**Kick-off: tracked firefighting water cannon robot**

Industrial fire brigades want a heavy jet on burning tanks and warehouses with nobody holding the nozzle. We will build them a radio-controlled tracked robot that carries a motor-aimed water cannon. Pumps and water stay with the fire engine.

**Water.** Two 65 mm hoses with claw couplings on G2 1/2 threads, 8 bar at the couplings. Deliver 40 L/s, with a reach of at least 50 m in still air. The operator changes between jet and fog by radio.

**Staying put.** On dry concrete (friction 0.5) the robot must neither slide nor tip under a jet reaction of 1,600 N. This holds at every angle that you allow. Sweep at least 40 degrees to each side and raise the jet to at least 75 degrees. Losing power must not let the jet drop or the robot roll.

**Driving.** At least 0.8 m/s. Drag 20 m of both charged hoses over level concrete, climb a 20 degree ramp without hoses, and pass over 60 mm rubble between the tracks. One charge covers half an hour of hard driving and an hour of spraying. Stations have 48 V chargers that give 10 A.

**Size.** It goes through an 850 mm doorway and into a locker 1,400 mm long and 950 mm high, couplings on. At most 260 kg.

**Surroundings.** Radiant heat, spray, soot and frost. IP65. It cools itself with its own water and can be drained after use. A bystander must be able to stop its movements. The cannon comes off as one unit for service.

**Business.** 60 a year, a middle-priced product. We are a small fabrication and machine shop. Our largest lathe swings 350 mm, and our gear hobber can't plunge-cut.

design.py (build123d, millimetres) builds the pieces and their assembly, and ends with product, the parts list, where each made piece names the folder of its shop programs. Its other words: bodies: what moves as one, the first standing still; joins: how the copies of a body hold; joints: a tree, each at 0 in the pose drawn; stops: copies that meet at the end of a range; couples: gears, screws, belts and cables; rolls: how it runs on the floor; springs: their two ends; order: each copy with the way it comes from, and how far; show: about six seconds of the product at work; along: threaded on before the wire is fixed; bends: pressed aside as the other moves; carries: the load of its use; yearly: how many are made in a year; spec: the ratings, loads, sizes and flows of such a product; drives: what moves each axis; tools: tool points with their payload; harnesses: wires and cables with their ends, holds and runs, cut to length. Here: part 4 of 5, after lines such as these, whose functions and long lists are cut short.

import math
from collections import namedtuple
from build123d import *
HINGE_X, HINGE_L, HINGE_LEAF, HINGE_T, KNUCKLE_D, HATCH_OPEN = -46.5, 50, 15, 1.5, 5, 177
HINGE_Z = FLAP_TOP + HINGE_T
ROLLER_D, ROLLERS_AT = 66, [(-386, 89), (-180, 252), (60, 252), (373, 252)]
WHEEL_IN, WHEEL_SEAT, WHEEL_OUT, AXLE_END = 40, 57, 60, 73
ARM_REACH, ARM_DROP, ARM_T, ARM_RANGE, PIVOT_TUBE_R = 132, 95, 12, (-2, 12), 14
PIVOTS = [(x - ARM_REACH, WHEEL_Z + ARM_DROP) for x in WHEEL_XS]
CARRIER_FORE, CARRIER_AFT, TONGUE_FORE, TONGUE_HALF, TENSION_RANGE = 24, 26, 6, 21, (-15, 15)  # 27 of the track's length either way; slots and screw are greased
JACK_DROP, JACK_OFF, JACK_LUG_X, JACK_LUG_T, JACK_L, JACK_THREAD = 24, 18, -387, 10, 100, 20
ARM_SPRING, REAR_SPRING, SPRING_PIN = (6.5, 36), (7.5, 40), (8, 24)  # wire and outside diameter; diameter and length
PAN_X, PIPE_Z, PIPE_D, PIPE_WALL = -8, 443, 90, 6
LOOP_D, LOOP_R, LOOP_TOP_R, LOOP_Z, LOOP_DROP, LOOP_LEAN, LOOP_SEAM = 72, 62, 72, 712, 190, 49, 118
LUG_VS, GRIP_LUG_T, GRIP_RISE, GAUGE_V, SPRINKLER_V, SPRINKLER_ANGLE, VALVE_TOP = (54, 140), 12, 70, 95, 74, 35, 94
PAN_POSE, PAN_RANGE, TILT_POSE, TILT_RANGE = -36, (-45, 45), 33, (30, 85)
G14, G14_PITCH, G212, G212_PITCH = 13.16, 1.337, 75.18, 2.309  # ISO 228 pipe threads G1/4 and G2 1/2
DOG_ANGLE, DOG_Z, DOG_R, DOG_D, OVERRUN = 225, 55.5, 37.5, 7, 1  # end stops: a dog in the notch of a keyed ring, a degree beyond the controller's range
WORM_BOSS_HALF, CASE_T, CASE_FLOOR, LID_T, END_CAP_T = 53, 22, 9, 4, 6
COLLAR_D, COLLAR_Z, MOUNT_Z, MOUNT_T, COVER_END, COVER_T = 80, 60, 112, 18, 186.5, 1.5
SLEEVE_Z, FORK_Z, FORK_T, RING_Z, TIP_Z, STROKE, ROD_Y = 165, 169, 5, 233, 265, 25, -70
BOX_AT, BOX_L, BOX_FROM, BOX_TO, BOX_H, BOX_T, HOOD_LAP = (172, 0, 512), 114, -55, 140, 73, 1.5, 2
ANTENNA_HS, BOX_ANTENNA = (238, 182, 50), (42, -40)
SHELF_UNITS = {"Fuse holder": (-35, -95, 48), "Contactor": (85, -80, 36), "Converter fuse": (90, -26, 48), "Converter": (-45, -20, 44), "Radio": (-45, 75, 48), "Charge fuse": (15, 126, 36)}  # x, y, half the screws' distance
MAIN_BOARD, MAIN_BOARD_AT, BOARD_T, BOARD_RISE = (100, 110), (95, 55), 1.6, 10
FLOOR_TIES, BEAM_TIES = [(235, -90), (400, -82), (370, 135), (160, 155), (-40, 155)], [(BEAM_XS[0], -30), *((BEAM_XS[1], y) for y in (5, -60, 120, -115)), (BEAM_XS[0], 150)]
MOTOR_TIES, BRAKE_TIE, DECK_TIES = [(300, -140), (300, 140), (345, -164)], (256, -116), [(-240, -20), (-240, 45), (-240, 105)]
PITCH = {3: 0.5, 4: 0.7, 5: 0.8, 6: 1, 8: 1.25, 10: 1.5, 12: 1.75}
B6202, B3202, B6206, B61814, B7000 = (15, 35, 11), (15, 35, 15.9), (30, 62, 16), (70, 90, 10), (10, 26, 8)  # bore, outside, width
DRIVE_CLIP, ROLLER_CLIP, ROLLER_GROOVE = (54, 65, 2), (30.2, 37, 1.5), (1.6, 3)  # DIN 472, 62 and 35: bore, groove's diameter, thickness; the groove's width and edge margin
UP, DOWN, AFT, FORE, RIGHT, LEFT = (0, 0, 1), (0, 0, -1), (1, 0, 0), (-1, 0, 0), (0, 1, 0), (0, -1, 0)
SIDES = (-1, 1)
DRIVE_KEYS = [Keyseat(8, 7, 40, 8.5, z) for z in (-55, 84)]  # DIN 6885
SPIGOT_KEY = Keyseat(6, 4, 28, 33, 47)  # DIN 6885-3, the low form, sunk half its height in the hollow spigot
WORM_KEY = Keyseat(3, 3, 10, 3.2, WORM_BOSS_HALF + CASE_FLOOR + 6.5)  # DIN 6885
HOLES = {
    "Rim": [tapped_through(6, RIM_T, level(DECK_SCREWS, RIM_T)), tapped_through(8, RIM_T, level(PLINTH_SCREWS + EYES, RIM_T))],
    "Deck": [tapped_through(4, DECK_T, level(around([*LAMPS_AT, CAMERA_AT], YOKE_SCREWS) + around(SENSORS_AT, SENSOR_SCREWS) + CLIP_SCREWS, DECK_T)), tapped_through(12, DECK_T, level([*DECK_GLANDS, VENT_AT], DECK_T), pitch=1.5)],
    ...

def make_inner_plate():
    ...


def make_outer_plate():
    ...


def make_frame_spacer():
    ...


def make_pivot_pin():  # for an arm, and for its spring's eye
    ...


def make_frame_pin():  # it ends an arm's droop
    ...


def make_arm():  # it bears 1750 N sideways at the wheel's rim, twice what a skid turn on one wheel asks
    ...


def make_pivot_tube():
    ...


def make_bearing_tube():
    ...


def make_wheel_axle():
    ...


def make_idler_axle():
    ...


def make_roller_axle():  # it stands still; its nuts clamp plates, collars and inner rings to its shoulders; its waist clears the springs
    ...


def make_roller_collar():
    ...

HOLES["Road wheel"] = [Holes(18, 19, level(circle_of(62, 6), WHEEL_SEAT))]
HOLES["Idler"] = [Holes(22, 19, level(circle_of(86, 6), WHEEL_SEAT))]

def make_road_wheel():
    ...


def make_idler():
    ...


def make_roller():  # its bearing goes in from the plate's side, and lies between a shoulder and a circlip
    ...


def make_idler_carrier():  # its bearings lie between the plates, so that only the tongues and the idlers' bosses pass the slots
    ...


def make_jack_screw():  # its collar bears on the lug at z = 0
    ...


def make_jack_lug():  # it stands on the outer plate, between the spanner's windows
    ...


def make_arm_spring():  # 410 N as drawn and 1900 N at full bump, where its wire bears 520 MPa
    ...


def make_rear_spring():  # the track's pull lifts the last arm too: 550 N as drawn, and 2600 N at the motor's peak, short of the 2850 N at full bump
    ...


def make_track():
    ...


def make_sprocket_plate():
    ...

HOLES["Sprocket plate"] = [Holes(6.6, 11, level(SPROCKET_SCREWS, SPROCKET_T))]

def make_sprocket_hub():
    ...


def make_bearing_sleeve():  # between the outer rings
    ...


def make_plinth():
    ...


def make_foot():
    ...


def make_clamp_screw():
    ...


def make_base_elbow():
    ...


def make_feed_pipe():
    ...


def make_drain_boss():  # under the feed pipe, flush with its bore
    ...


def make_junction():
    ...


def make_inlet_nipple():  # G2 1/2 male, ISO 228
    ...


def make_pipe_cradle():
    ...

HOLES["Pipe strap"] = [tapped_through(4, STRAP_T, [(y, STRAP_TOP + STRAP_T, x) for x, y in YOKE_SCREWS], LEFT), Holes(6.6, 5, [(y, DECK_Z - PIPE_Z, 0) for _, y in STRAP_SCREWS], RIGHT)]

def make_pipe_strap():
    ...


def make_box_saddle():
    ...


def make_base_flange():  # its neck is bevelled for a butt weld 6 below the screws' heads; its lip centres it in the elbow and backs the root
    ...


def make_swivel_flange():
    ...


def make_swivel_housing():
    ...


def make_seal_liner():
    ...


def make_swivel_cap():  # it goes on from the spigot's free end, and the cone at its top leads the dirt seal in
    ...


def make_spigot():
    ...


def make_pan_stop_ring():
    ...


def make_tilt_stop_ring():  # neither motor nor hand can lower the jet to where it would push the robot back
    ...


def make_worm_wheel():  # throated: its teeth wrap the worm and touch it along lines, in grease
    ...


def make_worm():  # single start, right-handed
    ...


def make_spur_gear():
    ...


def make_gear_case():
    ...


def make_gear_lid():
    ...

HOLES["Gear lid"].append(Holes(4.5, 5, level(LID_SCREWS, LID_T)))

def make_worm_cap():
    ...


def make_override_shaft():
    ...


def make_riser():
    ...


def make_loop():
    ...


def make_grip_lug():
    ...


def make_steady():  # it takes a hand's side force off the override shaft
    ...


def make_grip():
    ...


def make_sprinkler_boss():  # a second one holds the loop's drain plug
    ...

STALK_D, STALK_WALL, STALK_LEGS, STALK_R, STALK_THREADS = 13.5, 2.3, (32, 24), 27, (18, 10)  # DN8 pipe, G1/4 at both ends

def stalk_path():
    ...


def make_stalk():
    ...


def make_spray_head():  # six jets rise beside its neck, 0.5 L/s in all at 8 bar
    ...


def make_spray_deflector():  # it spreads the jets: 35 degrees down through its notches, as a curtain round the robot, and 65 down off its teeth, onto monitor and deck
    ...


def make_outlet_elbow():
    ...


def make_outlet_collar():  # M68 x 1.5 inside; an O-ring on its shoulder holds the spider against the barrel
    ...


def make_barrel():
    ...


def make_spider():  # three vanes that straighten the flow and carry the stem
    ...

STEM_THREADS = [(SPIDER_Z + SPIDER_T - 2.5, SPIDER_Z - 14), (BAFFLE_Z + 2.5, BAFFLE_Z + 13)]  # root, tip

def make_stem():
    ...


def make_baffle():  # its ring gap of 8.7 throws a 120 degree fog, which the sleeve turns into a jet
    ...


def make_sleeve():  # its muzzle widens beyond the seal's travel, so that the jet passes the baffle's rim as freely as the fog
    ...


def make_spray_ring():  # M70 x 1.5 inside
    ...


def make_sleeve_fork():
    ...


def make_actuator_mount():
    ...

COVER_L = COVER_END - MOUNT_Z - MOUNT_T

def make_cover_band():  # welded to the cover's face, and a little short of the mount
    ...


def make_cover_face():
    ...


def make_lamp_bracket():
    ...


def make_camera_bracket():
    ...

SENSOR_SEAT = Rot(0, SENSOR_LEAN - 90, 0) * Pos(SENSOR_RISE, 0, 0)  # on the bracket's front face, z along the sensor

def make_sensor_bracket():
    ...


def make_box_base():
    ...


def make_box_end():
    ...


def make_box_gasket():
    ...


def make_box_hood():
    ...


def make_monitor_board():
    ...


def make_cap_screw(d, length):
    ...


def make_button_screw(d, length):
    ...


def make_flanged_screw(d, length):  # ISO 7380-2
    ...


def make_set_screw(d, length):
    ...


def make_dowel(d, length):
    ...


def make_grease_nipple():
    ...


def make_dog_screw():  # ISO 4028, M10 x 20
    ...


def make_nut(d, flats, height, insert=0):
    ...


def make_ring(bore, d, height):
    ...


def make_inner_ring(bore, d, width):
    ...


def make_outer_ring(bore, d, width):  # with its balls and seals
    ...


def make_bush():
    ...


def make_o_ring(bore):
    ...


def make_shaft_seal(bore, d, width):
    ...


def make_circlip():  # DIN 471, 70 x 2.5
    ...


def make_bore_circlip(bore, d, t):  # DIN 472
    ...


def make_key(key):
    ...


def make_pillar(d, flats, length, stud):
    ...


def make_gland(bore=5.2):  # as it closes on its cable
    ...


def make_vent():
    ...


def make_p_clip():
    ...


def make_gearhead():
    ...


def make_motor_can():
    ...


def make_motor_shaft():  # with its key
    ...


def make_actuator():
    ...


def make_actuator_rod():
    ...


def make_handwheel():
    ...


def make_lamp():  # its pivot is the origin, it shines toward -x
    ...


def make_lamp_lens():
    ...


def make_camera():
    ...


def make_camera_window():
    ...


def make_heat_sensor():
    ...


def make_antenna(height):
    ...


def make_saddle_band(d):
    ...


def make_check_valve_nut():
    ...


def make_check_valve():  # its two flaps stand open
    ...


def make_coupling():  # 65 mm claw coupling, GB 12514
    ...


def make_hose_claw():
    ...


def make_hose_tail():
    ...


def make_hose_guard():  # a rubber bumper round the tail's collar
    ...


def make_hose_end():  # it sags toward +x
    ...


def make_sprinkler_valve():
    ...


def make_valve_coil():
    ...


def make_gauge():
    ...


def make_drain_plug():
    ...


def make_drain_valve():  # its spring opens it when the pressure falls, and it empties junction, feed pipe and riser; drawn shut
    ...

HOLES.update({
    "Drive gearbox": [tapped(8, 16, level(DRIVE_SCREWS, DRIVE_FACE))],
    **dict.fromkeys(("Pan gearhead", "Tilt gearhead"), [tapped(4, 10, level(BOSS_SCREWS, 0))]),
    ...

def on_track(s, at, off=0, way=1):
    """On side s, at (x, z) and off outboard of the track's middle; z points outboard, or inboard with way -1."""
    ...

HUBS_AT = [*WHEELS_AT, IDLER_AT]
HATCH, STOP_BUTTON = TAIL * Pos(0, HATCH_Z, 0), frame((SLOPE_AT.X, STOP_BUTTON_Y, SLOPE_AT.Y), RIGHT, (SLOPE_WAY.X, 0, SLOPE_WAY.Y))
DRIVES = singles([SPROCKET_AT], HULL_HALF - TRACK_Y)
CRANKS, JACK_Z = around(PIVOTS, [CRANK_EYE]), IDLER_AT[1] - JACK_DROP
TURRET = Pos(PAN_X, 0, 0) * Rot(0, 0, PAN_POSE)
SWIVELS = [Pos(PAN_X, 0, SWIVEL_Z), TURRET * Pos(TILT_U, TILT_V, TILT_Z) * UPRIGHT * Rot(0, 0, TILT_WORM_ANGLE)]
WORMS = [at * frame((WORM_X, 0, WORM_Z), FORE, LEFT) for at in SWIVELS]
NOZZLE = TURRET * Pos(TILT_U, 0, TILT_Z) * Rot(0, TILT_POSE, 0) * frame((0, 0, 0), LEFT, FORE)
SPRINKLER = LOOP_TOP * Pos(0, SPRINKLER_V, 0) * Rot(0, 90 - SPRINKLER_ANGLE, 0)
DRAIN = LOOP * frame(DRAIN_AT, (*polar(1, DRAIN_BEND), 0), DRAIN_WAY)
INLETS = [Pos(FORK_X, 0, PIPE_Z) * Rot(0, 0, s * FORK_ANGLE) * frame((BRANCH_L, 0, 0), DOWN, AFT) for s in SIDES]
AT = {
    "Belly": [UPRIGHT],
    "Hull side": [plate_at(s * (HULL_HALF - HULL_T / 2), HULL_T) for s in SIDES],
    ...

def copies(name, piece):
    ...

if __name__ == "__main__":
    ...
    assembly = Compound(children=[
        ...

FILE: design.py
        *copies("Drive key", make_key(DRIVE_KEYS[0])),  # Drive key
        *copies("Bearing sleeve", make_bearing_sleeve()),  # Bearing sleeve
        *copies("Bore circlip", make_bore_circlip(*DRIVE_CLIP)),  # Bore circlip
        *copies("Housing seal", make_o_ring(114)),  # Housing seal
        *copies("Drive washer", make_ring(8.7, 14, 1)),  # Drive washer
        *copies("Drive screw", make_cap_screw(8, 35)),  # Drive screw
        *copies("Sprocket hub", make_sprocket_hub()),  # Sprocket hub
        *copies("Sprocket plate", make_sprocket_plate()),  # Sprocket plate
        *copies("Sprocket screw", make_cap_screw(6, 20)),  # Sprocket screw
        *copies("Hub washer", make_ring(10.5, 36, 4)),  # Hub washer
        *copies("Hub screw", make_cap_screw(10, 25)),  # Hub screw
        *copies("Inner plate", make_inner_plate()),  # Inner plate
        *copies("Outer plate", make_outer_plate()),  # Outer plate
        *copies("Frame spacer", make_frame_spacer()),  # Frame spacer
        *copies("Frame bolt", make_cap_screw(10, 90)),  # Frame bolt
        *copies("Pivot pin", make_pivot_pin()),  # Pivot pin
        *copies("Pivot screw", make_flanged_screw(8, 16)),  # Pivot screw
        *copies("Frame pin", make_frame_pin()),  # Frame pin
        *copies("Pin screw", make_flanged_screw(6, 16)),  # Pin screw
        *copies("Arm", make_arm()),  # Arm
        *copies("Pivot tube", make_pivot_tube()),  # Pivot tube
        *copies("Bearing tube", make_bearing_tube()),  # Bearing tube
        *copies("Arm bush", make_bush()),  # Arm bush
        *copies("Arm spring", make_arm_spring()),  # Arm spring
        *copies("Rear spring", make_rear_spring()),  # Rear spring
        *copies("Spring pin", make_dowel(*SPRING_PIN)),  # Spring pin
        *copies("Wheel bearing inner", make_inner_ring(*B6202)),  # Wheel bearing inner
        *copies("Wheel bearing outer", make_outer_ring(*B6202)),  # Wheel bearing outer
        *copies("Wheel axle", make_wheel_axle()),  # Wheel axle
        *copies("Idler axle", make_idler_axle()),  # Idler axle
        *copies("Roller axle", make_roller_axle()),  # Roller axle
        *copies("Roller collar", make_roller_collar()),  # Roller collar
        *copies("Roller bearing inner", make_inner_ring(*B3202)),  # Roller bearing inner
        *copies("Roller bearing outer", make_outer_ring(*B3202)),  # Roller bearing outer
        *copies("Roller circlip", make_bore_circlip(*ROLLER_CLIP)),  # Roller circlip
        *copies("Road wheel", make_road_wheel()),  # Road wheel
        *copies("Idler", make_idler()),  # Idler
        *copies("Roller", make_roller()),  # Roller
        *copies("Wheel washer", make_ring(10.5, 28, 4)),  # Wheel washer
        *copies("Wheel nut", make_nut(10, 16, 8.4, 3)),  # Wheel nut
        *copies("Idler carrier", make_idler_carrier()),  # Idler carrier
        *copies("Jack lug", make_jack_lug()),  # Jack lug
        *copies("Jack screw", make_jack_screw()),  # Jack screw
        *copies("Jack nut", make_nut(8, 13, 6.8)),  # Jack nut
        *copies("Track", make_track()),  # Track
        *copies("Plinth", make_plinth()),  # Plinth
        *copies("Plinth screw", make_cap_screw(8, 25)),  # Plinth screw
        *copies("Foot", make_foot()),  # Foot
        *copies("Clamp screw", make_clamp_screw()),  # Clamp screw
        *copies("Base elbow", make_base_elbow()),  # Base elbow
        *copies("Feed pipe", make_feed_pipe()),  # Feed pipe
        *copies("Drain boss", make_drain_boss()),  # Drain boss
        *copies("Drain valve", make_drain_valve()),  # Drain valve
        *copies("Pipe band", make_ring(PIPE_D, PIPE_D + 3.6, 9)),  # Pipe band
        *copies("Junction", make_junction()),  # Junction
        *copies("Inlet nipple", make_inlet_nipple()),  # Inlet nipple
        *copies("Check valve nut", make_check_valve_nut()),  # Check valve nut
        *copies("Check valve", make_check_valve()),  # Check valve
        *copies("Coupling", make_coupling()),  # Coupling
        *copies("Hose claw", make_hose_claw()),  # Hose claw
        *copies("Hose tail", make_hose_tail()),  # Hose tail
        *copies("Hose guard", make_hose_guard()),  # Hose guard
        *copies("Hose end", make_hose_end()),  # Hose end
        *copies("Pipe cradle", make_pipe_cradle()),  # Pipe cradle
        *copies("Pipe strap", make_pipe_strap()),  # Pipe strap
        *copies("Strap screw", make_cap_screw(6, 16)),  # Strap screw
        *copies("Box saddle", make_box_saddle()),  # Box saddle
        *copies("Base flange", make_base_flange()),  # Base flange
        *copies("Swivel flange", make_swivel_flange()),  # Swivel flange
        *copies("Flange screw", make_cap_screw(6, 20)),  # Flange screw
        *copies("Swivel housing", make_swivel_housing()),  # Swivel housing
        *copies("Seal liner", make_seal_liner()),  # Seal liner
        *copies("Grease nipple", make_grease_nipple()),  # Grease nipple
        *copies("Face seal", make_o_ring(83.5)),  # Face seal
        *copies("Dog screw", make_dog_screw()),  # Dog screw
        *copies("Swivel cap", make_swivel_cap()),  # Swivel cap
        *copies("Cap screw", make_cap_screw(6, 16)),  # Cap screw
        *copies("Spigot", make_spigot()),  # Spigot
        *copies("Swivel bearing inner", make_inner_ring(*B61814)),  # Swivel bearing inner
        *copies("Swivel bearing outer", make_outer_ring(*B61814)),  # Swivel bearing outer
        *copies("Circlip", make_circlip()),  # Circlip
        *copies("Water seal", make_o_ring(65.5)),  # Water seal
        *copies("Dirt seal", make_o_ring(70.5)),  # Dirt seal
        *copies("Spigot key", make_key(SPIGOT_KEY)),  # Spigot key
        *copies("Worm wheel", make_worm_wheel()),  # Worm wheel
        *copies("Pan stop ring", make_pan_stop_ring()),  # Pan stop ring
        *copies("Tilt stop ring", make_tilt_stop_ring()),  # Tilt stop ring
        *copies("Worm", make_worm()),  # Worm
        *copies("Worm bearing inner", make_inner_ring(*B7000)),  # Worm bearing inner
        *copies("Worm bearing outer", make_outer_ring(*B7000)),  # Worm bearing outer
        *copies("Worm key", make_key(WORM_KEY)),  # Worm key
        *copies("Worm cap", make_worm_cap()),  # Worm cap
        *copies("Worm cap screw", make_cap_screw(4, 14)),  # Worm cap screw
        *copies("Gear case", make_gear_case()),  # Gear case
        *copies("Case screw", make_cap_screw(4, 12)),  # Case screw
        *copies("Spur gear", make_spur_gear()),  # Spur gear
        *copies("Gear lid", make_gear_lid()),  # Gear lid
        *copies("Lid seal", make_shaft_seal(10, 16, LID_T)),  # Lid seal
        *copies("Lid screw", make_button_screw(4, 12)),  # Lid screw
        *copies("Pan gearhead", make_gearhead()),  # Pan gearhead
        *copies("Pan motor", make_motor_can()),  # Pan motor
        *copies("Pan motor shaft", make_motor_shaft()),  # Pan motor shaft
        *copies("Tilt gearhead", make_gearhead()),  # Tilt gearhead
        *copies("Tilt motor", make_motor_can()),  # Tilt motor
        *copies("Tilt motor shaft", make_motor_shaft()),  # Tilt motor shaft
        *copies("Handwheel", make_handwheel()),  # Handwheel
        *copies("Override shaft", make_override_shaft()),  # Override shaft
        *copies("Set screw", make_set_screw(5, 6)),  # Set screw
        *copies("Riser", make_riser()),  # Riser
        *copies("Loop", make_loop()),  # Loop
        *copies("Riser band", make_saddle_band(LOOP_D)),  # Riser band
        *copies("Collar band", make_saddle_band(COLLAR_D)),  # Collar band
        *copies("Drain plug", make_drain_plug()),  # Drain plug
        *copies("Steady", make_steady()),  # Steady
        *copies("Grip lug", make_grip_lug()),  # Grip lug
        *copies("Grip", make_grip()),  # Grip
        *copies("Gauge", make_gauge()),  # Gauge
        *copies("Sprinkler boss", make_sprinkler_boss()),  # Sprinkler boss
        *copies("Sprinkler valve", make_sprinkler_valve()),  # Sprinkler valve
        *copies("Valve coil", make_valve_coil()),  # Valve coil
        *copies("Stalk", make_stalk()),  # Stalk
        *copies("Stalk nut", make_nut(G14, 19, 6)),  # Stalk nut
        *copies("Spray head", make_spray_head()),  # Spray head
        *copies("Spray deflector", make_spray_deflector()),  # Spray deflector
        *copies("Deflector screw", make_button_screw(4, 8)),  # Deflector screw
        *copies("Outlet elbow", make_outlet_elbow()),  # Outlet elbow
        *copies("Outlet collar", make_outlet_collar()),  # Outlet collar
        *copies("Spider cushion", make_o_ring(56)),  # Spider cushion
        *copies("Spider", make_spider()),  # Spider
        *copies("Stem", make_stem()),  # Stem
        *copies("Stem nut", make_nut(10, 16, 8.4, 3)),  # Stem nut
        *copies("Baffle", make_baffle()),  # Baffle
        *copies("Barrel", make_barrel()),  # Barrel
        *copies("Barrel seal", make_o_ring(57.5)),  # Barrel seal
        *copies("Barrel lock", make_set_screw(4, 10)),  # Barrel lock
        *copies("Sleeve", make_sleeve()),  # Sleeve
        *copies("Spray ring", make_spray_ring()),  # Spray ring
        *copies("Sleeve fork", make_sleeve_fork()),  # Sleeve fork
        *copies("Fork screw", make_cap_screw(5, 12)),  # Fork screw
        *copies("Actuator mount", make_actuator_mount()),  # Actuator mount
        *copies("Mount screw", make_cap_screw(6, 16)),  # Mount screw
        *copies("Actuator", make_actuator()),  # Actuator
        *copies("Actuator rod", make_actuator_rod()),  # Actuator rod
        *copies("Actuator screw", make_cap_screw(5, 25)),  # Actuator screw
        *copies("Cover band", make_cover_band()),  # Cover band
        *copies("Cover face", make_cover_face()),  # Cover face
        *copies("Cover pillar", make_pillar(4, 7, COVER_L - COVER_T, 8)),  # Cover pillar
        *copies("Cover screw", make_cap_screw(4, 8)),  # Cover screw
        *copies("Box base", make_box_base()),  # Box base
        *copies("Box end", make_box_end()),  # Box end
        *copies("Box gasket", make_box_gasket()),  # Box gasket
        *copies("Box hood", make_box_hood()),  # Box hood
        *copies("Saddle screw", make_button_screw(6, 12)),  # Saddle screw
        *copies("Box pillar", make_pillar(4, 7, BOX_H - 2 * BOX_T, 0)),  # Box pillar
        *copies("Pillar washer", make_ring(4.3, 9, 0.8)),  # Pillar washer
        *copies("Pillar screw", make_button_screw(4, 8)),  # Pillar screw
        *copies("Clinch standoff", make_ring(3, 4.2, BOARD_RISE)),  # Clinch standoff
        *copies("Monitor board", make_monitor_board()),  # Monitor board
        *copies("Box gland", make_gland()),  # Box gland
        *copies("Motor gland", make_gland(6.2)),  # Motor gland
        *copies("Deck gland", make_gland()),  # Deck gland
        *copies("Hull vent", make_vent()),  # Hull vent
        *copies("Thin nut", make_nut(12, 15, 2.8)),  # Thin nut
        *copies("Lamp bracket", make_lamp_bracket()),  # Lamp bracket
        *copies("Camera bracket", make_camera_bracket()),  # Camera bracket
        *copies("Sensor bracket", make_sensor_bracket()),  # Sensor bracket
        *copies("Bracket screw", make_button_screw(4, 6)),  # Bracket screw
        *copies("Yoke screw", make_button_screw(5, 10)),  # Yoke screw
        *copies("Lamp", make_lamp()),  # Lamp
        *copies("Lamp lens", make_lamp_lens()),  # Lamp lens
        *copies("Camera", make_camera()),  # Camera
        *copies("Camera window", make_camera_window()),  # Camera window
        *copies("Heat sensor", make_heat_sensor()),  # Heat sensor
        *copies("Control antenna", make_antenna(ANTENNA_HS[0])),  # Control antenna
        *copies("Video antenna", make_antenna(ANTENNA_HS[1])),  # Video antenna
        *copies("Box antenna", make_antenna(ANTENNA_HS[2])),  # Box antenna
        *copies("Cable clip", make_p_clip()),  # Cable clip
    ])


# ======== The product

S235, S355, C45, FREE_CUTTING, STAINLESS, STAINLESS_BAR = "mild steel S235", "structural steel S355", "steel C45", "free-cutting steel 11SMnPb30", "stainless steel 304", "stainless steel 303"
ALLOY, CAST_ALLOY = "aluminium 6061-T6", "aluminium A356"
BLACK, RED, ZINC, BRIGHT, STEEL = "#1b1b1c paint", "#d3202b paint", "zinc steel", "aluminium", "stainless steel"


def made(material, finish, *threads):
    return {"material": material, "finish": finish, "threads": list(threads)}


def standard(name):
    return {"bought": name, "finish": ZINC} if name.startswith("ISO") else {"bought": name}


def bought(name, material, finish, grams, *threads, **words):
    return {"bought": name, "material": material, "finish": finish, "grams": grams, "threads": list(threads), **words}


def thread(male, d, start, end, pitch=None):
    ends = [tuple(p) if hasattr(p, "__iter__") else (0, 0, p) for p in (start, end)]
    return {"male": male, "d": d, "pitch": pitch or PITCH[d], "from": ends[0], "to": ends[1]}


def male(*sizes):
    return thread(True, *sizes)


def female(*sizes):
    return thread(False, *sizes)


TRACTION = "brushless gear motor 48 V 1000 W 3000 rpm, 25:1, right-angle hollow shaft 25, spring brake 4 N m with varistor, encoder"
PAN_MOTOR = "planetary gear motor 44 mm, 24 V 70 W, 228 rpm, 2.2 N m, batteryless multi-turn absolute encoder (SSI over RS-422), IP67"
TILT_MOTOR = "planetary gear motor 44 mm, 24 V 40 W, 115 rpm, 2.6 N m, batteryless multi-turn absolute encoder (SSI over RS-422), IP67"
STOP_SWITCH = "emergency stop button 22 mm, 40 mm head, twist release, removable block of 3 positive-opening NC contacts 10 A"
RAM = "in-line electric linear actuator 24 V 15 W, 400 N, 5 mm/s, stroke 25, end switches, IP67"
WORK_LAMP, CAMERA = "LED work lamp 9 to 32 V 18 W, IP67", "bullet camera 720p 24 V 4 W, IP67"
CHECK_VALVE, WATER_VALVE = "dual-flap check valve G2 1/2, 16 bar", "solenoid water valve G1/4, 24 V 6 W, 16 bar"
HINGE = "stainless offset hinge 50 x 30 x 1.5, for a 2 mm flap"
HOSE = "fire hose 65 mm with claw coupling, its last 210 mm"
WHEEL_BEARING = "ball bearing 6202-2RS C3, 15 x 35 x 11"
ROLLER_BEARING, WORM_BEARING = "double-row ball bearing 3202-2RS, 15 x 35 x 15.9", "angular-contact ball bearing 7000A, 30 degrees, 10 x 26 x 8"
PIECES = {
    "Belly": made(S235, BLACK),
    "Hull side": made(S235, BLACK),
    "Drive pad": made(S235, BLACK),
    "Hull rib": made(S235, BLACK),
    "Rim": made(S235, BLACK),
    "Crossmember": made(S235, BLACK),
    "Floor boss": made(S235, BLACK),
    "Standoff": made(S235, BLACK),
    "Battery tray": made(S235, BLACK),
    "Driver pad": made(S235, BLACK),
    "Hatch frame": made(ALLOY, BRIGHT),
    "Hatch cover": made(S235, BLACK),
    "Hatch screw": standard("ISO10642 M4x20"),
    "Frame leaf": bought(HINGE, STAINLESS, STEEL, 13),
    "Flap leaf": bought(HINGE, STAINLESS, STEEL, 9),
    "Hinge screw": standard("ISO7380 M3x8"),
    "Hatch magnet": bought("samarium-cobalt flat pot magnet 10 x 4.5, 20 N, to 200 C", "steel", "zinc steel", 2.5),
    "Hatch nut": standard("CLINCH M4"),
    "Deck gasket": made("foam", "black rubber"),
    "Gasket spacer": bought("plain washer DIN1441 9 x 16 x 2", "steel", ZINC, 2.2),
    "Deck": made(S235, RED),
    "Deck boss": made(S235, RED),
    "Sealing washer": bought("bonded seal M6, 6.7 x 11 x 1, nitrile, 400 bar", "zinc steel", ZINC, 0.35),
    "Deck screw": standard("ISO7380 M6x16"),
    "Eye bolt": bought("eye bolt M8 x 15, 140 kg, stainless", STAINLESS, STEEL, 48, male(8, -15, 0)),
    "Battery": bought("LiFePO4 battery pack 48 V 40 Ah with protection board (BMS), thermistor, one-way charge port and two handles", "steel", "#2b4f8f paint", 18000),
    "Battery strap": made(S235, ZINC),
    "Strap pad": made("foam", "black rubber"),
    "Equipment plate": made(ALLOY, BRIGHT),
    "Boss screw": standard("ISO4762 M6x16"),
    "Fuse holder": bought("fuse holder with 80 A 58 V fuse, M6 studs", "PBT", "black plastic", 110),
    "Converter fuse": bought("fuse holder with 7.5 A 58 V fuse, M6 studs", "PBT", "black plastic", 100),
    "Charge fuse": bought("fuse holder with 15 A 80 V fuse, M6 studs", "PBT", "black plastic", 60),
    "Contactor": bought("DC contactor 48 V 100 A with precharge resistor, coil 24 V 6 W", "PBT", "black plastic", 430),
    "Converter": bought("DC-DC converter 48 V to 24 V 15 A", "aluminium", BRIGHT, 300),
    "Radio": bought("data and video radio, 24 V 8 W, 600 m", "aluminium", "dark grey paint", 220),
    "Unit screw": standard("ISO4762 M4x8"),
    "Board pillar": bought("male-female hexagon standoff M3 x 10 + 6, brass", "brass", "brass", 2, male(3, 0, -6), female(3, BOARD_RISE, 2.5)),
    "Main board": made("FR4", "green"),
    "Board screw": standard("ISO4762 M3x6"),
    "Motor driver": bought("two-channel brushless motor driver 48 V 2 x 50 A, CAN, 24 V enable input, brake outputs", "aluminium", "dark grey paint", 1300),
    "Driver screw": standard("ISO4762 M5x10"),
    "Tie mount": bought("adhesive cable tie mount 28 x 28", "PA6", "white plastic", 2),
    "Stop button": bought(STOP_SWITCH, "PA6", "red plastic", 50, male(22, -13, 0, 1.5)),
    "Contact block": bought(STOP_SWITCH, "PA6", "black plastic", 40),
    "Isolator": bought("battery isolator switch 48 V 100 A", "PA6", "black plastic", 180, male(22, -4, 12, 1.5)),
    "Switch nut": bought("panel nut M22 x 1.5", "brass", "nickel", 9, female(22, 0, 5, 1.5)),
    "Panel socket": bought("circular panel socket, 4 poles 25 A, M20, IP68", "PA6", "black plastic", 18, male(20, -14, 0, 1), male(18, 2, 8, 1)),
    "Charge socket": bought("circular panel socket, 2 poles 25 A, M20, IP68", "PA6", "black plastic", 18, male(20, -14, 0, 1), male(18, 2, 8, 1)),
    "Socket nut": bought("panel nut M20 x 1", "brass", "nickel", 6, female(20, 0, 4, 1)),
    "Socket cap": bought("screw cap for the charging socket, on a retaining strap", "PA6", "black plastic", 3, female(18, 2, 8, 1)),
    "Angled plug": bought("angled circular plug, 4 poles 25 A, IP68", "PA6", "#1c4a36 plastic", 30, female(18, 2, 8, 1)),
    "Drive gearbox": bought(TRACTION, "aluminium and steel", "grey paint", 5200),
    "Drive output": bought(TRACTION, "steel", "steel", 520),
    "Drive motor": bought(TRACTION, "aluminium and steel", BLACK, 5000),
    "Drive brake": bought(TRACTION, "steel", ZINC, 1280),
    "Drive housing": made(ALLOY, BLACK),
    "Drive shaft": made(C45, ZINC),
    "Drive seal": bought("double-lip shaft seal 30 x 47 x 7, NBR", "rubber NBR", "black rubber", 16),
    "Drive bearing inner": bought("ball bearing 6206-2RS, 30 x 62 x 16", "bearing steel 100Cr6", "steel", 65),
    "Drive bearing outer": bought("ball bearing 6206-2RS, 30 x 62 x 16", "bearing steel 100Cr6", "steel", 135),
    "Drive key": bought("parallel key DIN6885 A 8 x 7 x 40", C45, "steel", 17),
    "Bearing sleeve": made(S235, "steel"),
    "Bore circlip": bought("bore circlip DIN 472 62 x 2, groove 65 x 2.15", "spring steel", "blackened steel", 12, flexible=True),
    "Housing seal": standard("ORING 114x2.5"),
    "Drive washer": bought("bonded seal M8, 8.7 x 14 x 1, nitrile, 400 bar", "zinc steel", ZINC, 0.55),
    "Drive screw": standard("ISO4762 M8x35"),
    "Sprocket hub": made(C45, "blackened steel"),
    "Sprocket plate": made("wear steel 450 HB", BLACK),
    "Sprocket screw": standard("ISO4762 M6x20"),
    "Hub washer": bought("shaft end washer 10.5 x 36 x 4", "steel", "blackened steel", 29),
    "Hub screw": standard("ISO4762 M10x25"),
    "Inner plate": made(S355, BLACK),
    "Outer plate": made(S355, BLACK),
    "Frame spacer": made(FREE_CUTTING, ZINC),
    "Frame bolt": standard("ISO4762 M10x90"),
    "Pivot pin": made(C45, ZINC),
    "Pivot screw": bought("flanged button head screw M8 x 16, 10.9, hexagon socket", "steel", ZINC, 10.5, male(8, 0, -16)),
    "Frame pin": made(C45, ZINC),
    "Pin screw": bought("flanged button head screw M6 x 16, 10.9, hexagon socket", "steel", ZINC, 5.2, male(6, 0, -16)),
    "Arm": made(S355, BLACK),
    "Pivot tube": made(S355, BLACK),
    "Bearing tube": made(S355, BLACK),
    "Arm bush": bought("flanged composite bush 15 x 17 x 9, flange 23", "steel strip with sintered bronze and PTFE lining", "steel", 4.8),
    "Arm spring": bought("extension spring, wire 6.5, outer 36, 5.5 active coils, free length 83, 130 N/mm, initial tension 150 N, shot-peened SiCr, screwed-in fork and eye", "spring steel", BLACK, 330),
    "Rear spring": bought("extension spring, wire 7.5, outer 40, 4.5 active coils, free length 83, 200 N/mm, initial tension 150 N, shot-peened SiCr, screwed-in fork and eye", "spring steel", BLACK, 380),
    "Spring pin": standard("ISO2338 8x24"),
    "Wheel bearing inner": bought(WHEEL_BEARING, "bearing steel 100Cr6", "steel", 14),
    "Wheel bearing outer": bought(WHEEL_BEARING, "bearing steel 100Cr6", "steel", 31),
    "Wheel axle": made(C45, ZINC, *(male(10, s * (WHEEL_SEAT + 2), s * AXLE_END) for s in SIDES)),
    "Idler axle": made(C45, ZINC, *(male(10, s * (WHEEL_SEAT + 2), s * AXLE_END) for s in SIDES)),
    "Roller axle": made(C45, ZINC, *(male(10, s * (WHEEL_SEAT + 2), s * AXLE_END) for s in SIDES)),
    "Roller collar": made(FREE_CUTTING, ZINC),
    "Roller bearing inner": bought(ROLLER_BEARING, "bearing steel 100Cr6", "steel", 21),
    "Roller bearing outer": bought(ROLLER_BEARING, "bearing steel 100Cr6", "steel", 45),
    "Roller circlip": bought("bore circlip DIN 472 35 x 1.5, groove 37 x 1.6, zinc flake", "spring steel", ZINC, 3.5, flexible=True),
    "Road wheel": made(ALLOY, BLACK),
    "Idler": made(ALLOY, BLACK),
    "Roller": made(ALLOY, BLACK),
    "Wheel washer": bought("hardened washer DIN6340 M10, 28 x 4", "steel", ZINC, 17),
    "Wheel nut": standard("ISO7040 M10"),
    "Idler carrier": made(ALLOY, BLACK),
    "Jack lug": made(S355, BLACK),
    "Jack screw": made(C45, ZINC, male(8, 10.5, JACK_L), male(8, -8, -17)),
    "Jack nut": standard("ISO4032 M8"),
    "Track": bought("endless rubber track 150 x 50 x 50 pitches, flame-retardant CR on wound steel cords, 40 kN, inner drive lugs", "rubber CR", "#2a2a2b rubber", 8200),
    "Plinth": made(ALLOY, RED),
    "Plinth screw": standard("ISO4762 M8x25"),
    "Foot": made(ALLOY, RED),
    "Clamp screw": made(STAINLESS_BAR, STEEL, male(10, -22, -42)),
    "Base elbow": made(CAST_ALLOY, RED),
    "Feed pipe": made(ALLOY, RED),
    "Drain boss": made(ALLOY, RED),
    "Drain valve": bought("automatic drain valve G1/4, 16 bar, opens under 0.3 bar", STAINLESS, STEEL, 25, male(G14, 0, -10, G14_PITCH)),
    "Pipe band": bought("cable tie 9 x 350, black", "PA6", "black plastic", 5, flexible=True),
    "Junction": made(CAST_ALLOY, RED),
    "Inlet nipple": made(ALLOY, RED, male(G212, 23, 38, G212_PITCH)),
    "Check valve nut": bought(CHECK_VALVE, "aluminium", BLACK, 120, female(G212, 20, 38, G212_PITCH)),
    "Check valve": bought(CHECK_VALVE, "aluminium", BRIGHT, 330, male(G212, 76, 92, G212_PITCH)),
    "Coupling": bought("fire hose claw coupling 65 mm, G2 1/2 female, with gaskets", "aluminium", BLACK, 520, female(G212, 77, 92, G212_PITCH)),
    "Hose claw": bought(HOSE, "aluminium", BLACK, 280, prop=True),
    "Hose tail": bought(HOSE, "aluminium", BRIGHT, 420, prop=True),
    "Hose guard": bought(HOSE, "rubber EPDM", "#c8382f rubber", 28, prop=True),
    "Hose end": bought(HOSE, "rubber EPDM", "#c8382f rubber", 130, prop=True),
    "Pipe cradle": made(ALLOY, RED),
    "Pipe strap": made(S235, RED),
    "Strap screw": standard("ISO4762 M6x16"),
    "Box saddle": made(ALLOY, RED),
    "Base flange": made(ALLOY, RED),
    "Swivel flange": made(ALLOY, RED),
    "Flange screw": standard("ISO4762 M6x20"),
    "Swivel housing": made(CAST_ALLOY, RED),
    "Seal liner": made(STAINLESS, STEEL),
    "Grease nipple": bought("grease nipple M6, DIN 71412 A, straight", "zinc steel", ZINC, 3.1, male(6, -5.5, 0)),
    "Face seal": standard("ORING 83.5x2.5"),
    "Dog screw": bought("dog-point set screw DIN915 M10 x 20, 45H, zinc flake", "steel", ZINC, 8, male(10, 0, -14)),
    "Swivel cap": made(ALLOY, RED),
    "Cap screw": standard("ISO4762 M6x16"),
    "Spigot": made(ALLOY, RED),
    "Swivel bearing inner": bought("stainless ball bearing 61814-2RS, 70 x 90 x 10", "stainless steel 420", STEEL, 54),
    "Swivel bearing outer": bought("stainless ball bearing 61814-2RS, 70 x 90 x 10", "stainless steel 420", STEEL, 86),
    "Circlip": bought("external circlip DIN471 70 x 2.5, stainless", "stainless spring steel 301", STEEL, 22, flexible=True),
    "Water seal": standard("ORING 65.5x2.5"),
    "Dirt seal": standard("ORING 70.5x2.5"),
    "Spigot key": bought("parallel key DIN6885-3 A 6 x 4 x 28", STAINLESS, STEEL, 5.1),
    "Worm wheel": bought("worm wheel CuSn12 with hub, module 1.5, 57 teeth, hobbed and throated for a single-start right-hand worm, bore 70 H7 with keyway", "phosphor bronze", "bronze", 355),
    "Pan stop ring": made(C45, "blackened steel"),
    "Tilt stop ring": made(C45, "blackened steel"),
    "Worm": made(STAINLESS_BAR, STEEL),
    "Worm bearing inner": bought(WORM_BEARING, "bearing steel 100Cr6", "steel", 6),
    "Worm bearing outer": bought(WORM_BEARING, "bearing steel 100Cr6", "steel", 13),
    "Worm key": bought("parallel key DIN6885 A 3 x 3 x 10", C45, "steel", 0.7),
    "Worm cap": made(ALLOY, RED),
    "Worm cap screw": standard("ISO4762 M4x14"),
    "Gear case": made(ALLOY, RED),
    "Case screw": standard("ISO4762 M4x12"),
    "Spur gear": made(C45, "steel"),
    "Gear lid": made(ALLOY, RED),
    "Lid seal": bought("rotary shaft seal 10 x 16 x 4, nbr", "rubber NBR", "black rubber", 1),
    "Lid screw": standard("ISO7380 M4x12"),
    "Pan gearhead": bought(PAN_MOTOR, "steel", BLACK, 300),
    "Pan motor": bought(PAN_MOTOR, "steel", BLACK, 380),
    "Pan motor shaft": bought(PAN_MOTOR, C45, "steel", 20),
    "Tilt gearhead": bought(TILT_MOTOR, "steel", BLACK, 300),
    "Tilt motor": bought(TILT_MOTOR, "steel", "#3a3d44 paint", 380),
    "Tilt motor shaft": bought(TILT_MOTOR, C45, "steel", 20),
    "Handwheel": bought("two-spoke handwheel 100 mm with folding handle, bore 10", "PA6-GF30", "black plastic", 130, female(5, (10, 0, 10), (5, 0, 10))),
    "Override shaft": made(STAINLESS_BAR, STEEL),
    "Set screw": standard("ISO4026 M5x6"),
    "Riser": made(CAST_ALLOY, RED),
    "Loop": made(CAST_ALLOY, RED),
    "Riser band": bought("cable tie 5 x 300 with a saddle for a second tie", "PA6", "#d3202b plastic", 2, flexible=True),
    "Collar band": bought("cable tie 5 x 300 with a saddle for a second tie", "PA6", "#d3202b plastic", 2, flexible=True),
    "Drain plug": bought("screw plug DIN910 G1/4 with sealing ring", STAINLESS, STEEL, 22, male(G14, 0, -10, G14_PITCH)),
    "Steady": made(ALLOY, RED),
    "Grip lug": made(ALLOY, RED),
    "Grip": made(ALLOY, BRIGHT, male(12, -3, -12)),
    "Gauge": bought("back-entry pressure gauge 40 mm, 25 bar, G1/4, with two-wire 4 to 20 mA output, 24 V, IP67", STAINLESS, STEEL, 85, male(G14, 0, -11, G14_PITCH)),
    "Sprinkler boss": made(ALLOY, RED),
    "Sprinkler valve": bought(WATER_VALVE, "brass", "brass", 130, male(G14, 40, 50, G14_PITCH), female(G14, VALVE_TOP, VALVE_TOP - 12, G14_PITCH)),
    "Valve coil": bought(WATER_VALVE, "PA6", "black plastic", 70),
    "Stalk": made(STAINLESS, STEEL, *(male(G14, stalk_path() @ end, stalk_path() @ end + (stalk_path() % end) * run, G14_PITCH) for end, run in ((0, STALK_THREADS[0]), (1, -STALK_THREADS[1])))),
    "Stalk nut": bought("pipe lock nut G1/4 with sealing ring, stainless", STAINLESS, STEEL, 9, female(G14, 0, 6, G14_PITCH)),
    "Spray head": made(STAINLESS_BAR, STEEL),
    "Spray deflector": made(STAINLESS_BAR, STEEL),
    "Deflector screw": {**standard("ISO7380 M4x8"), "material": STAINLESS, "finish": STEEL},
    "Outlet elbow": made(CAST_ALLOY, RED),
    "Outlet collar": made(ALLOY, RED, female(68, MOUNT_Z, 95, 1.5)),
    "Spider cushion": standard("ORING 56x2.5"),
    "Spider": made(ALLOY, BRIGHT),
    "Stem": made(STAINLESS_BAR, STEEL, *(male(10, *ends) for ends in STEM_THREADS)),
    "Stem nut": bought("nylon-insert lock nut M10, stainless A4", "stainless steel 316", STEEL, 11, female(10, 0, 8.4)),
    "Baffle": made(ALLOY, BRIGHT),
    "Barrel": made(ALLOY, BRIGHT, male(68, 95, 110, 1.5)),
    "Barrel seal": standard("ORING 57.5x2.5"),
    "Barrel lock": standard("ISO4026 M4x10"),
    "Sleeve": made(ALLOY, BRIGHT, male(70, RING_Z + 3, RING_Z + 11, 1.5)),
    "Spray ring": made(ALLOY, BRIGHT, female(70, RING_Z, RING_Z + 10, 1.5)),
    "Sleeve fork": made(STAINLESS, STEEL),
    "Fork screw": standard("ISO4762 M5x12"),
    "Actuator mount": made(ALLOY, BLACK),
    "Mount screw": standard("ISO4762 M6x16"),
    "Actuator": bought(RAM, "aluminium and steel", "#2c2e33 paint", 560),
    "Actuator rod": bought(RAM, STAINLESS, STEEL, 55),
    "Actuator screw": standard("ISO4762 M5x25"),
    "Cover band": made(STAINLESS, STEEL),
    "Cover face": made(STAINLESS, STEEL),
    "Cover pillar": bought("male-female hexagon standoff M4 x 55 + 8, stainless", STAINLESS, STEEL, 18, male(4, 0, -8), female(4, 55, 45)),
    "Cover screw": standard("ISO4762 M4x8"),
    "Box base": made(STAINLESS, STEEL),
    "Box end": made(STAINLESS, STEEL),
    "Box gasket": made("foam", "black rubber"),
    "Box hood": made(STAINLESS, STEEL),
    "Saddle screw": standard("ISO7380 M6x12"),
    "Box pillar": bought("hexagon standoff M4 x 70, stainless", STAINLESS, STEEL, 21, female(4, 0, 10), female(4, 70, 60)),
    "Pillar washer": standard("NYLON M4"),
    "Pillar screw": standard("ISO7380 M4x8"),
    "Clinch standoff": standard("STANDOFF M3x10") | {"material": "stainless steel 420", "finish": STEEL},  # the hardened kind, sold for stainless sheet
    "Monitor board": made("FR4", "green"),
    **{name: bought("brass cable gland M12 x 1.5, cable 3 to 6.5 mm, IP68", "brass", "nickel", 12, male(12, 0, -6, 1.5)) for name in ("Box gland", "Motor gland", "Deck gland")},
    "Hull vent": bought("screw-in membrane vent M12 x 1.5 with O-ring, 4 L/min at 7 kPa, IP68", "brass", "nickel", 13, male(12, 0, -10, 1.5)),
    "Thin nut": bought("lock nut M12 x 1.5", "brass", "nickel", 2, female(12, 0, 2.8, 1.5)),
    "Lamp bracket": made(S235, BLACK),
    "Camera bracket": made(S235, RED),
    "Sensor bracket": made(S235, RED),
    "Bracket screw": standard("ISO7380 M4x6"),
    "Yoke screw": standard("ISO7380 M5x10"),
    "Lamp": bought(WORK_LAMP, "aluminium", BLACK, 330),
    "Lamp lens": bought(WORK_LAMP, "PC", "chrome", 20),
    "Camera": bought(CAMERA, "aluminium", "white paint", 380),
    "Camera window": bought(CAMERA, "glass", "chrome", 12),
    "Heat sensor": bought("infrared temperature sensor 24 V, output 0 to 5 V, IP67", STAINLESS, STEEL, 90, male(12, 0, -8, 1.5)),
    "Control antenna": bought("rod antenna 238 mm with M12 bulkhead mount and SMA socket", "PA6-GF30", "black plastic", 70, male(12, 0, -14, 1.5)),
    "Video antenna": bought("rod antenna 182 mm with M12 bulkhead mount and SMA socket", "PA6-GF30", "black plastic", 55, male(12, 0, -14, 1.5)),
    "Box antenna": bought("stub antenna 50 mm with M12 bulkhead mount and lead", "PA6-GF30", "black plastic", 20, male(12, 0, -14, 1.5)),
    "Cable clip": bought("lined steel cable clip for 14 mm, M4", "zinc steel", ZINC, 8),
}

for piece_name, entry in PIECES.items():
    if "bought" not in entry:
        entry["folder"] = piece_name.lower().replace(" ", "_")
    for taps in HOLES.get(piece_name, []):
        entry["threads"] += [female(taps.d, spot, Vector(spot) + Vector(taps.way) * taps.depth, taps.pitch) for spot in taps.spots if taps.pitch]


def named(name, *numbers):
    return [f"{name}-{n}" for n in numbers or range(1, len(AT[name]) + 1)]


def share(name, k, parts=2):
    """The k-th of equal shares of a piece's copies: those of one side, one swivel or one wheel."""
    size = len(AT[name]) // parts
    return named(name)[k * size:(k + 1) * size]


def shares(k, *names):
    return [copy for name in names for copy in share(name, k)]


def every(*names):
    return [copy for name in names for copy in named(name)]


def point(at, *p):
    return tuple((at * Pos(*p or (0, 0, 0))).position)


def way(at, v=UP):
    return tuple((at * Pos(v)).position - at.position)


def put(things, source=UP, travel=60, **words):
    return {"put": [things] if isinstance(things, str) else things, "from": source, "travel": travel, **words}


def lead_in(copy, *path):
    return {"put": [copy], "path": path}


def group(name, first, *steps):
    return {"group": name, "steps": [{"put": [first]}, *steps]}


def join(kind, things, *hosts):
    JOINS.extend([thing, host, kind] for thing in ([things] if isinstance(things, str) else things) for host in hosts)


def joint(name, kind, base, members, at, axis, **words):
    BODIES[name] = members
    JOINTS.append({"name": name, "type": kind, "on": base, "moves": name, "at": point(at), "axis": axis, **words})


def bearing(kind, n, shaft=None, housing=None):
    """A bearing's two rings, each pressed to the seat that is named."""
    rings = [f"{kind} bearing inner-{n}", f"{kind} bearing outer-{n}"]
    JOINS.extend([ring, seat, "press"] for ring, seat in zip(rings, (shaft, housing)) if seat)
    return rings


BODIES, JOINS, JOINTS, STOPS, COUPLES, SPRINGS, ORDER = {"hull": []}, [], [], [], [], [], []
# Threads without a lock nut take a sealing thread locker; plinth, brackets, gear cases and caps are bedded in sealant. These are left out of the joins
# Bonded seals are drawn as one ring, and glands, sockets, antennas and switches without the panel gaskets that they are sold with

# ---- The hull is MIG welded, then fitted out
join("weld", every("Hull side", "Hull rib", "Floor boss", "Battery tray", "Driver pad", "Rim"), "Belly-1")
join("weld", every("Crossmember", "Hull rib"), "Rim-1")
join("press", named("Hatch nut"), "Belly-1")
for k in range(2):
    join("weld", shares(k, "Drive pad", "Hull rib", "Standoff") + every("Rim", "Crossmember"), f"Hull side-{k + 1}")
ORDER += [
    {"put": ["Belly-1"]}, put(named("Hatch nut"), FORE, 20), put(every("Floor boss", "Battery tray", "Driver pad"), UP, 300),
    *(step for k, s in enumerate(SIDES) for step in (group(f"hull side {k + 1}", f"Hull side-{k + 1}", put(shares(k, "Drive pad", "Hull rib"), (0, -s, 0)), put(share("Standoff", k), (0, s, 0))), put(f"@hull side {k + 1}", (0, s, 0)))),
    put(named("Crossmember")), put("Rim-1"), *(lead_in(mount, (0, 0, -5), (50, -16, 0), (0, 0, 80)) for mount in named("Tie mount", *range(9, 15))),
    put(named("Tie mount", 1, 2, 3), UP, 300), *(lead_in(mount, (0, 0, 30), (0, -40, 0), (0, 0, 260)) for mount in named("Tie mount", 4, 5)),
    group("electronics", "Equipment plate-1", put([*every(*SHELF_UNITS, "Board pillar"), "Tie mount-19"]), put(named("Unit screw"), UP, 90), put("Main board-1", UP, 80), put(share("Board screw", 0), UP, 80)),
    lead_in("@electronics", (0, 0, 10), (230, 0, 0), (0, 0, 260)), put(named("Boss screw", 1, 2, 3, 4), UP, 270),
]

# ---- Drives, side frames and tracks
for k, (s, side) in enumerate(zip(SIDES, ("left", "right"))):
    out, back, n = (0, s, 0), (0, -s, 0), k + 1
    drive, track = f"{side} drive", f"Track-{n}"
    joint(drive, "hinge", "hull", shares(k, "Drive output", "Drive shaft", "Drive bearing inner", "Drive key", "Sprocket hub", "Sprocket plate", "Sprocket screw", "Hub washer", "Hub screw"), DRIVES[k], LEFT)
    join("press", f"Drive seal-{n}", f"Drive housing-{n}")
    join("press", share("Drive key", k), f"Drive shaft-{n}")
    join("weld", f"Jack lug-{n}", f"Outer plate-{n}")
    join("press", shares(k, "Pivot pin", "Frame pin"), f"Inner plate-{n}")
    ORDER += [
        {"put": shares(k, "Drive gearbox", "Drive output", "Drive motor", "Drive brake"), "path": [(0, -s * 30, 0), (-62, 0, 0), (0, -s * 110, 0), (0, 0, 230)]},
        group(f"{side} shaft", f"Drive shaft-{n}", put(bearing("Drive", 2 * n - 1, f"Drive shaft-{n}"), back, 110), put(f"Bearing sleeve-{n}", out, 120), put(bearing("Drive", 2 * n, f"Drive shaft-{n}"), out, 110)),
        group(f"{side} cartridge", f"Drive housing-{n}", put(f"Drive seal-{n}", back, 80), put(f"@{side} shaft", back, 140), put(f"Bore circlip-{n}", back, 80), put(share("Drive key", k), AFT, 70), put(f"Housing seal-{n}", back, 100)),
        put(f"@{side} cartridge", out, 150), put(share("Drive washer", k), out, 150), put(share("Drive screw", k), out, 150),
        group(f"{side} sprocket", f"Sprocket hub-{n}", *(put(share(name, 2 * k + j, 4), source) for j, source in enumerate((back, out)) for name in ("Sprocket plate", "Sprocket screw"))),
        put(f"@{side} sprocket", out, 80), put(f"Hub washer-{n}", out), put(f"Hub screw-{n}", out),
    ]

    tensioner, jack = f"{side} tensioner", f"{side} jack screw"
    joint(tensioner, "slide", "hull", share("Idler carrier", k) + share("Wheel bearing outer", k)[-2:], AT["Idler carrier"][k], AFT, range=TENSION_RANGE, holds_by=shares(k, "Jack screw", "Idler carrier"))
    joint(jack, "hinge", "hull", shares(k, "Jack screw", "Jack nut"), AT["Jack screw"][k], FORE)  # the nut is slackened for this, and then clamps the screw to its lug
    COUPLES.append({"follows": jack, "drive": tensioner, "ratio": 360 / PITCH[8], "between": shares(k, "Jack screw", "Idler carrier")})
    STOPS += [{"joint": tensioner, "at": end, "between": shares(k, "Idler carrier", "Outer plate")} for end in TENSION_RANGE]
    discs, washers, nuts, inner_rings = shares(k, "Road wheel", "Idler"), *(share(name, k) for name in ("Wheel washer", "Wheel nut", "Wheel bearing inner"))
    for j, axle in enumerate(shares(k, "Wheel axle", "Idler axle")):
        m, first = k * len(PIVOTS) + j + 1, 2 * (k * len(HUBS_AT) + j) + 1
        housing = f"Bearing tube-{m}" if j < len(PIVOTS) else f"Idler carrier-{n}"
        hub = [put(bearing("Wheel", first, axle, housing), back), put(axle, out, 120), put(bearing("Wheel", first + 1, axle, housing), out)]
        if j < len(PIVOTS):
            name, base, bushes, spring = f"{side} wheel {j + 1}", f"{side} arm {j + 1}", named("Arm bush", 2 * m - 1, 2 * m), shares(k, "Arm spring", "Rear spring")[j]
            join("weld", [housing, f"Pivot tube-{m}"], f"Arm-{m}")
            join("press", bushes, f"Pivot tube-{m}")
            join("press", f"Spring pin-{m}", f"Arm-{m}")
            joint(base, "hinge", "hull", [f"Arm-{m}", f"Pivot tube-{m}", f"Spring pin-{m}", housing, *bushes, *named("Wheel bearing outer", first, first + 1)], AT["Arm"][m - 1], LEFT, range=ARM_RANGE)
            STOPS += [{"joint": base, "at": end, "between": pair} for end, pair in zip(ARM_RANGE, ([f"Arm-{m}", f"Frame pin-{m}"], [housing, f"Outer plate-{n}"]))]
            SPRINGS.append({"copy": spring, "from": ["hull", point(AT["Pivot pin"][2 * m - 1])], "to": [base, point(on_track(s, CRANKS[j]))]})
            ORDER.append(group(base, f"Arm-{m}", put([housing, f"Pivot tube-{m}"], out, 80), put(bushes[0], back), put(bushes[1], out), *hub, put(spring), put(f"Spring pin-{m}", out)))
        else:
            name, base = f"{side} idler", tensioner
            ORDER += [group(jack, f"Jack screw-{n}", put(f"Jack nut-{n}", AFT)), group(base, housing, *hub, put(f"@{jack}", AFT))]
        joint(name, "hinge", base, [axle, *(copy for things in (discs, washers, nuts, inner_rings) for copy in things[2 * j:2 * j + 2])], on_track(s, HUBS_AT[j]), LEFT)
        COUPLES.append({"follows": name, "drive": drive, "between": [discs[2 * j + 1], share("Sprocket plate", k)[1]], "belt": track})  # the sprocket drives the track by its lugs, the track the wheels by friction
    rollers = [f"{side} roller {j + 1} {place}" for j in range(len(ROLLERS_AT)) for place in ("inboard", "outboard")]
    for j, (name, roller) in enumerate(zip(rollers, share("Roller", k))):
        m = k * len(rollers) + j + 1
        rings = bearing("Roller", m, housing=roller)
        joint(name, "hinge", "hull", [roller, rings[1], f"Roller circlip-{m}"], AT["Roller bearing outer"][m - 1], LEFT)
        COUPLES.append({"follows": name, "drive": drive, "between": [roller, share("Sprocket plate", k)[j % 2]], "belt": track})
        ORDER.append(group(name, roller, *(put(things, (out, back)[j % 2]) for things in (rings, f"Roller circlip-{m}"))))
    ORDER += [
        group(f"{side} outer plate", f"Outer plate-{n}", put(f"Jack lug-{n}", back)),
        group(f"{side} frame", f"Inner plate-{n}", put(shares(k, "Pivot pin", "Frame pin", "Frame spacer", "Roller axle"), out, 120),
              *(put(f"@{side} arm {j + 1}", out, 160) for j in range(len(PIVOTS))),  # each goes on at full droop, where its spring has its free length
              put(f"@{tensioner}", out, 160), put(f"@{side} outer plate", out, 70), put(shares(k, "Pivot screw", "Pin screw"), out),
              *(put(things, source) for j, source in enumerate((back, out)) for things in (share("Roller collar", k)[j::2], *(f"@{name}" for name in rollers[j::2]), discs[j::2], washers[j::2], nuts[j::2]))),
        put(f"@{side} frame", out, 130), put(share("Frame bolt", k), out, 140),
        {"put": [track], "in_place": "wound"},  # it is endless, and is levered on with the tensioner run back and the end arms pushed up
    ]

# ---- Driver, battery and deck
for mount, host in zip(named("Tie mount"), ["Belly-1"] * len(FLOOR_TIES) + named("Drive motor", 1, 2, 1) + named("Crossmember", 1, 2, 2, 2, 2, 1) + ["Deck-1"] * len(DECK_TIES) + ["Drive motor-1", "Equipment plate-1"]):
    join("glue", mount, host)
for thing, host in zip(every("Strap pad", "Box gasket", "Deck gasket", "Lamp lens"), ["Pipe strap-1", *named("Battery strap", 1, 1), "Box hood-1", "Rim-1", *named("Lamp")]):
    join("glue", thing, host)
join("weld", named("Deck boss"), "Deck-1")
join("glue", named("Hatch magnet"), "Hatch frame-1")
join("snap", "Contact block-1", "Stop button-1")
joint("hatch", "hinge", "hull", [*every("Hatch cover", "Flap leaf"), *named("Hinge screw", 3, 4)], HATCH * Pos(HINGE_X, 0, HINGE_Z), DOWN, range=[0, HATCH_OPEN], holds_by="hand")
ORDER += [
    put("Stop button-1", way(STOP_BUTTON)), put("Charge socket-1", AFT), lead_in("Switch nut-1", way(STOP_BUTTON, (0, 0, -50)), (-80, 40, 0), (0, 0, 200)),
    lead_in("Contact block-1", way(STOP_BUTTON, (0, 0, -14)), (-80, 60, 0), (0, 0, 200)), *(lead_in(copy, (-140, 0, 0), (0, 0, 200)) for copy in ("Socket nut-3", "Isolator-1")), put("Switch nut-2", AFT),
    put(["Socket cap-1", "Hatch frame-1"], AFT), put(every("Hatch screw", "Hatch magnet"), AFT),
    group("flap", "Hatch cover-1", put(every("Flap leaf", "Frame leaf"), AFT), put(named("Hinge screw", 3, 4), AFT)), put("@flap", AFT), put(named("Hinge screw", 1, 2), AFT),
    *(lead_in(mount, (0, 0, 5), (0, -math.copysign(40, y), 0), (0, 0, 120)) for mount, (_, y) in zip(named("Tie mount", 6, 7, 8, 18), [*MOTOR_TIES, BRAKE_TIE])),
    group("battery strap", "Battery strap-1", put(named("Strap pad", 2, 3), DOWN, 180)),
    put("Motor driver-1", UP, 280), put(named("Driver screw"), UP, 280), put("Battery-1", UP, 280), put("@battery strap", UP, 280), put(named("Boss screw", 5, 6), UP, 280),
    *(group(f"heat sensor {n}", f"Sensor bracket-{n}", put(f"Heat sensor-{n}", way(SENSOR_SEAT)), put(f"Thin nut-{6 + n}", way(SENSOR_SEAT, DOWN), 12)) for n in (1, 2)),
    group("deck", "Deck-1", put(named("Deck boss"), DOWN), put(["Control antenna-1", "Video antenna-1", "Panel socket-1", "Hull vent-1"]), put([*named("Deck gland"), *named("Tie mount", 15, 16, 17), *named("Thin nut", 9, 10), "Socket nut-1"], DOWN),
          put([*named("Lamp bracket", 1, 2), *every("Camera bracket", "Cable clip")]), put("@heat sensor 1"), put("@heat sensor 2"), put(named("Bracket screw", 1, 2, 3, 4, *range(7, 17))),
          put(every("Camera", "Camera window")), put("Yoke screw-7", LEFT), put("Yoke screw-8", RIGHT),
          *(put([f"Lamp-{n}", f"Lamp lens-{n}"]) for n in (1, 2)), put(named("Yoke screw", 1, 3), LEFT, 30), put(named("Yoke screw", 2, 4), RIGHT, 30)),
    put("Deck gasket-1"), put(named("Gasket spacer")), put("@deck"), put(named("Sealing washer")[:-2]), put(every("Deck screw", "Eye bolt")), put("Plinth-1"), put(named("Plinth screw")),
]

# ---- The monitor: three TIG-welded waterways, two swivels and the nozzle
join("weld", ["Foot-1", "Base flange-1", "Feed pipe-1", "Box saddle-1"], "Base elbow-1")
join("weld", ["Junction-1", "Pipe cradle-1", "Drain boss-1"], "Feed pipe-1")
join("weld", named("Inlet nipple"), "Junction-1")
join("weld", ["Spigot-1", "Loop-1", "Grip lug-1", "Sprinkler boss-1", "Steady-1"], "Riser-1")
join("weld", ["Swivel flange-1", "Grip lug-2", "Sprinkler boss-2"], "Loop-1")
join("weld", ["Spigot-2", "Outlet collar-1"], "Outlet elbow-1")
join("weld", named("Box end"), "Box base-1")
join("weld", "Cover band-1", "Cover face-1")
join("press", named("Clinch standoff"), "Box base-1")
join("tie", "Pipe band-1", "Feed pipe-1")
join("tie", named("Riser band"), "Riser-1")
join("tie", "Collar band-1", "Outlet collar-1")
STATOR = ("Flange screw", "Swivel housing", "Seal liner", "Grease nipple", "Face seal", "Dog screw", "Swivel cap", "Cap screw", "Swivel bearing outer", "Worm bearing outer", "Worm cap", "Worm cap screw", "Gear case", "Case screw", "Gear lid", "Lid seal", "Lid screw")
ROTOR = ("Spigot", "Swivel bearing inner", "Circlip", "Water seal", "Dirt seal", "Spigot key", "Worm wheel")
JET, BREECH = way(NOZZLE), way(NOZZLE, DOWN)
joint("pan", "hinge", "hull", [*shares(0, *ROTOR), *shares(1, *STATOR), *every("Pan stop ring", "Riser", "Steady", "Riser band", "Loop", "Swivel flange", "Drain plug", "Grip lug", "Grip", "Gauge", "Sprinkler boss", "Sprinkler valve", "Valve coil", "Stalk", "Stalk nut", "Spray head", "Spray deflector", "Deflector screw", "Tilt gearhead", "Tilt motor")],
      SWIVELS[0], UP, range=[end - PAN_POSE for end in PAN_RANGE])
joint("tilt", "hinge", "pan", shares(1, *ROTOR) + every("Tilt stop ring", "Outlet elbow", "Outlet collar", "Collar band", "Spider cushion", "Spider", "Stem", "Stem nut", "Baffle", "Barrel", "Barrel seal", "Barrel lock", "Actuator mount", "Mount screw", "Actuator", "Actuator screw", "Cover pillar", "Cover band", "Cover face", "Cover screw"),
      SWIVELS[1], way(TURRET, RIGHT), range=[end - TILT_POSE for end in TILT_RANGE])
STOPS.append({"joint": "tilt", "at": TILT_RANGE[0] - OVERRUN - TILT_POSE, "between": ["Tilt stop ring-1", "Dog screw-2"]})
joint("pattern", "slide", "tilt", every("Sleeve", "Spray ring", "Sleeve fork", "Fork screw", "Actuator rod"), NOZZLE * Pos(0, 0, SLEEVE_Z), JET, range=[-STROKE, 0])
ORDER += [
    group("feed", "Base elbow-1", put("Foot-1", DOWN), put("Base flange-1"), put("Feed pipe-1", AFT), put("Box saddle-1"), put("Junction-1", AFT), put(["Pipe cradle-1", "Drain boss-1"], DOWN),
          *(put(f"Inlet nipple-{k + 1}", way(at)) for k, at in enumerate(INLETS))),
    group("riser", "Riser-1", put("Spigot-1", DOWN)), group("loop", "Loop-1", put("Sprinkler boss-2", way(DRAIN)), put("Swivel flange-1", way(TURRET, LEFT))),  # each is machined by itself: the riser swings 247 across on the lathe
    group("pan waterway", "@riser", put("@loop", way(TURRET, RIGHT)), put("Sprinkler boss-1", way(SPRINKLER)), put(named("Grip lug")), put("Steady-1", way(WORMS[1]))),
    group("tilt waterway", "Outlet elbow-1", put("Spigot-2", way(TURRET, RIGHT)), put("Outlet collar-1", JET)),
    group("pipe strap", "Pipe strap-1", put("Strap pad-1", DOWN, 130)),
]
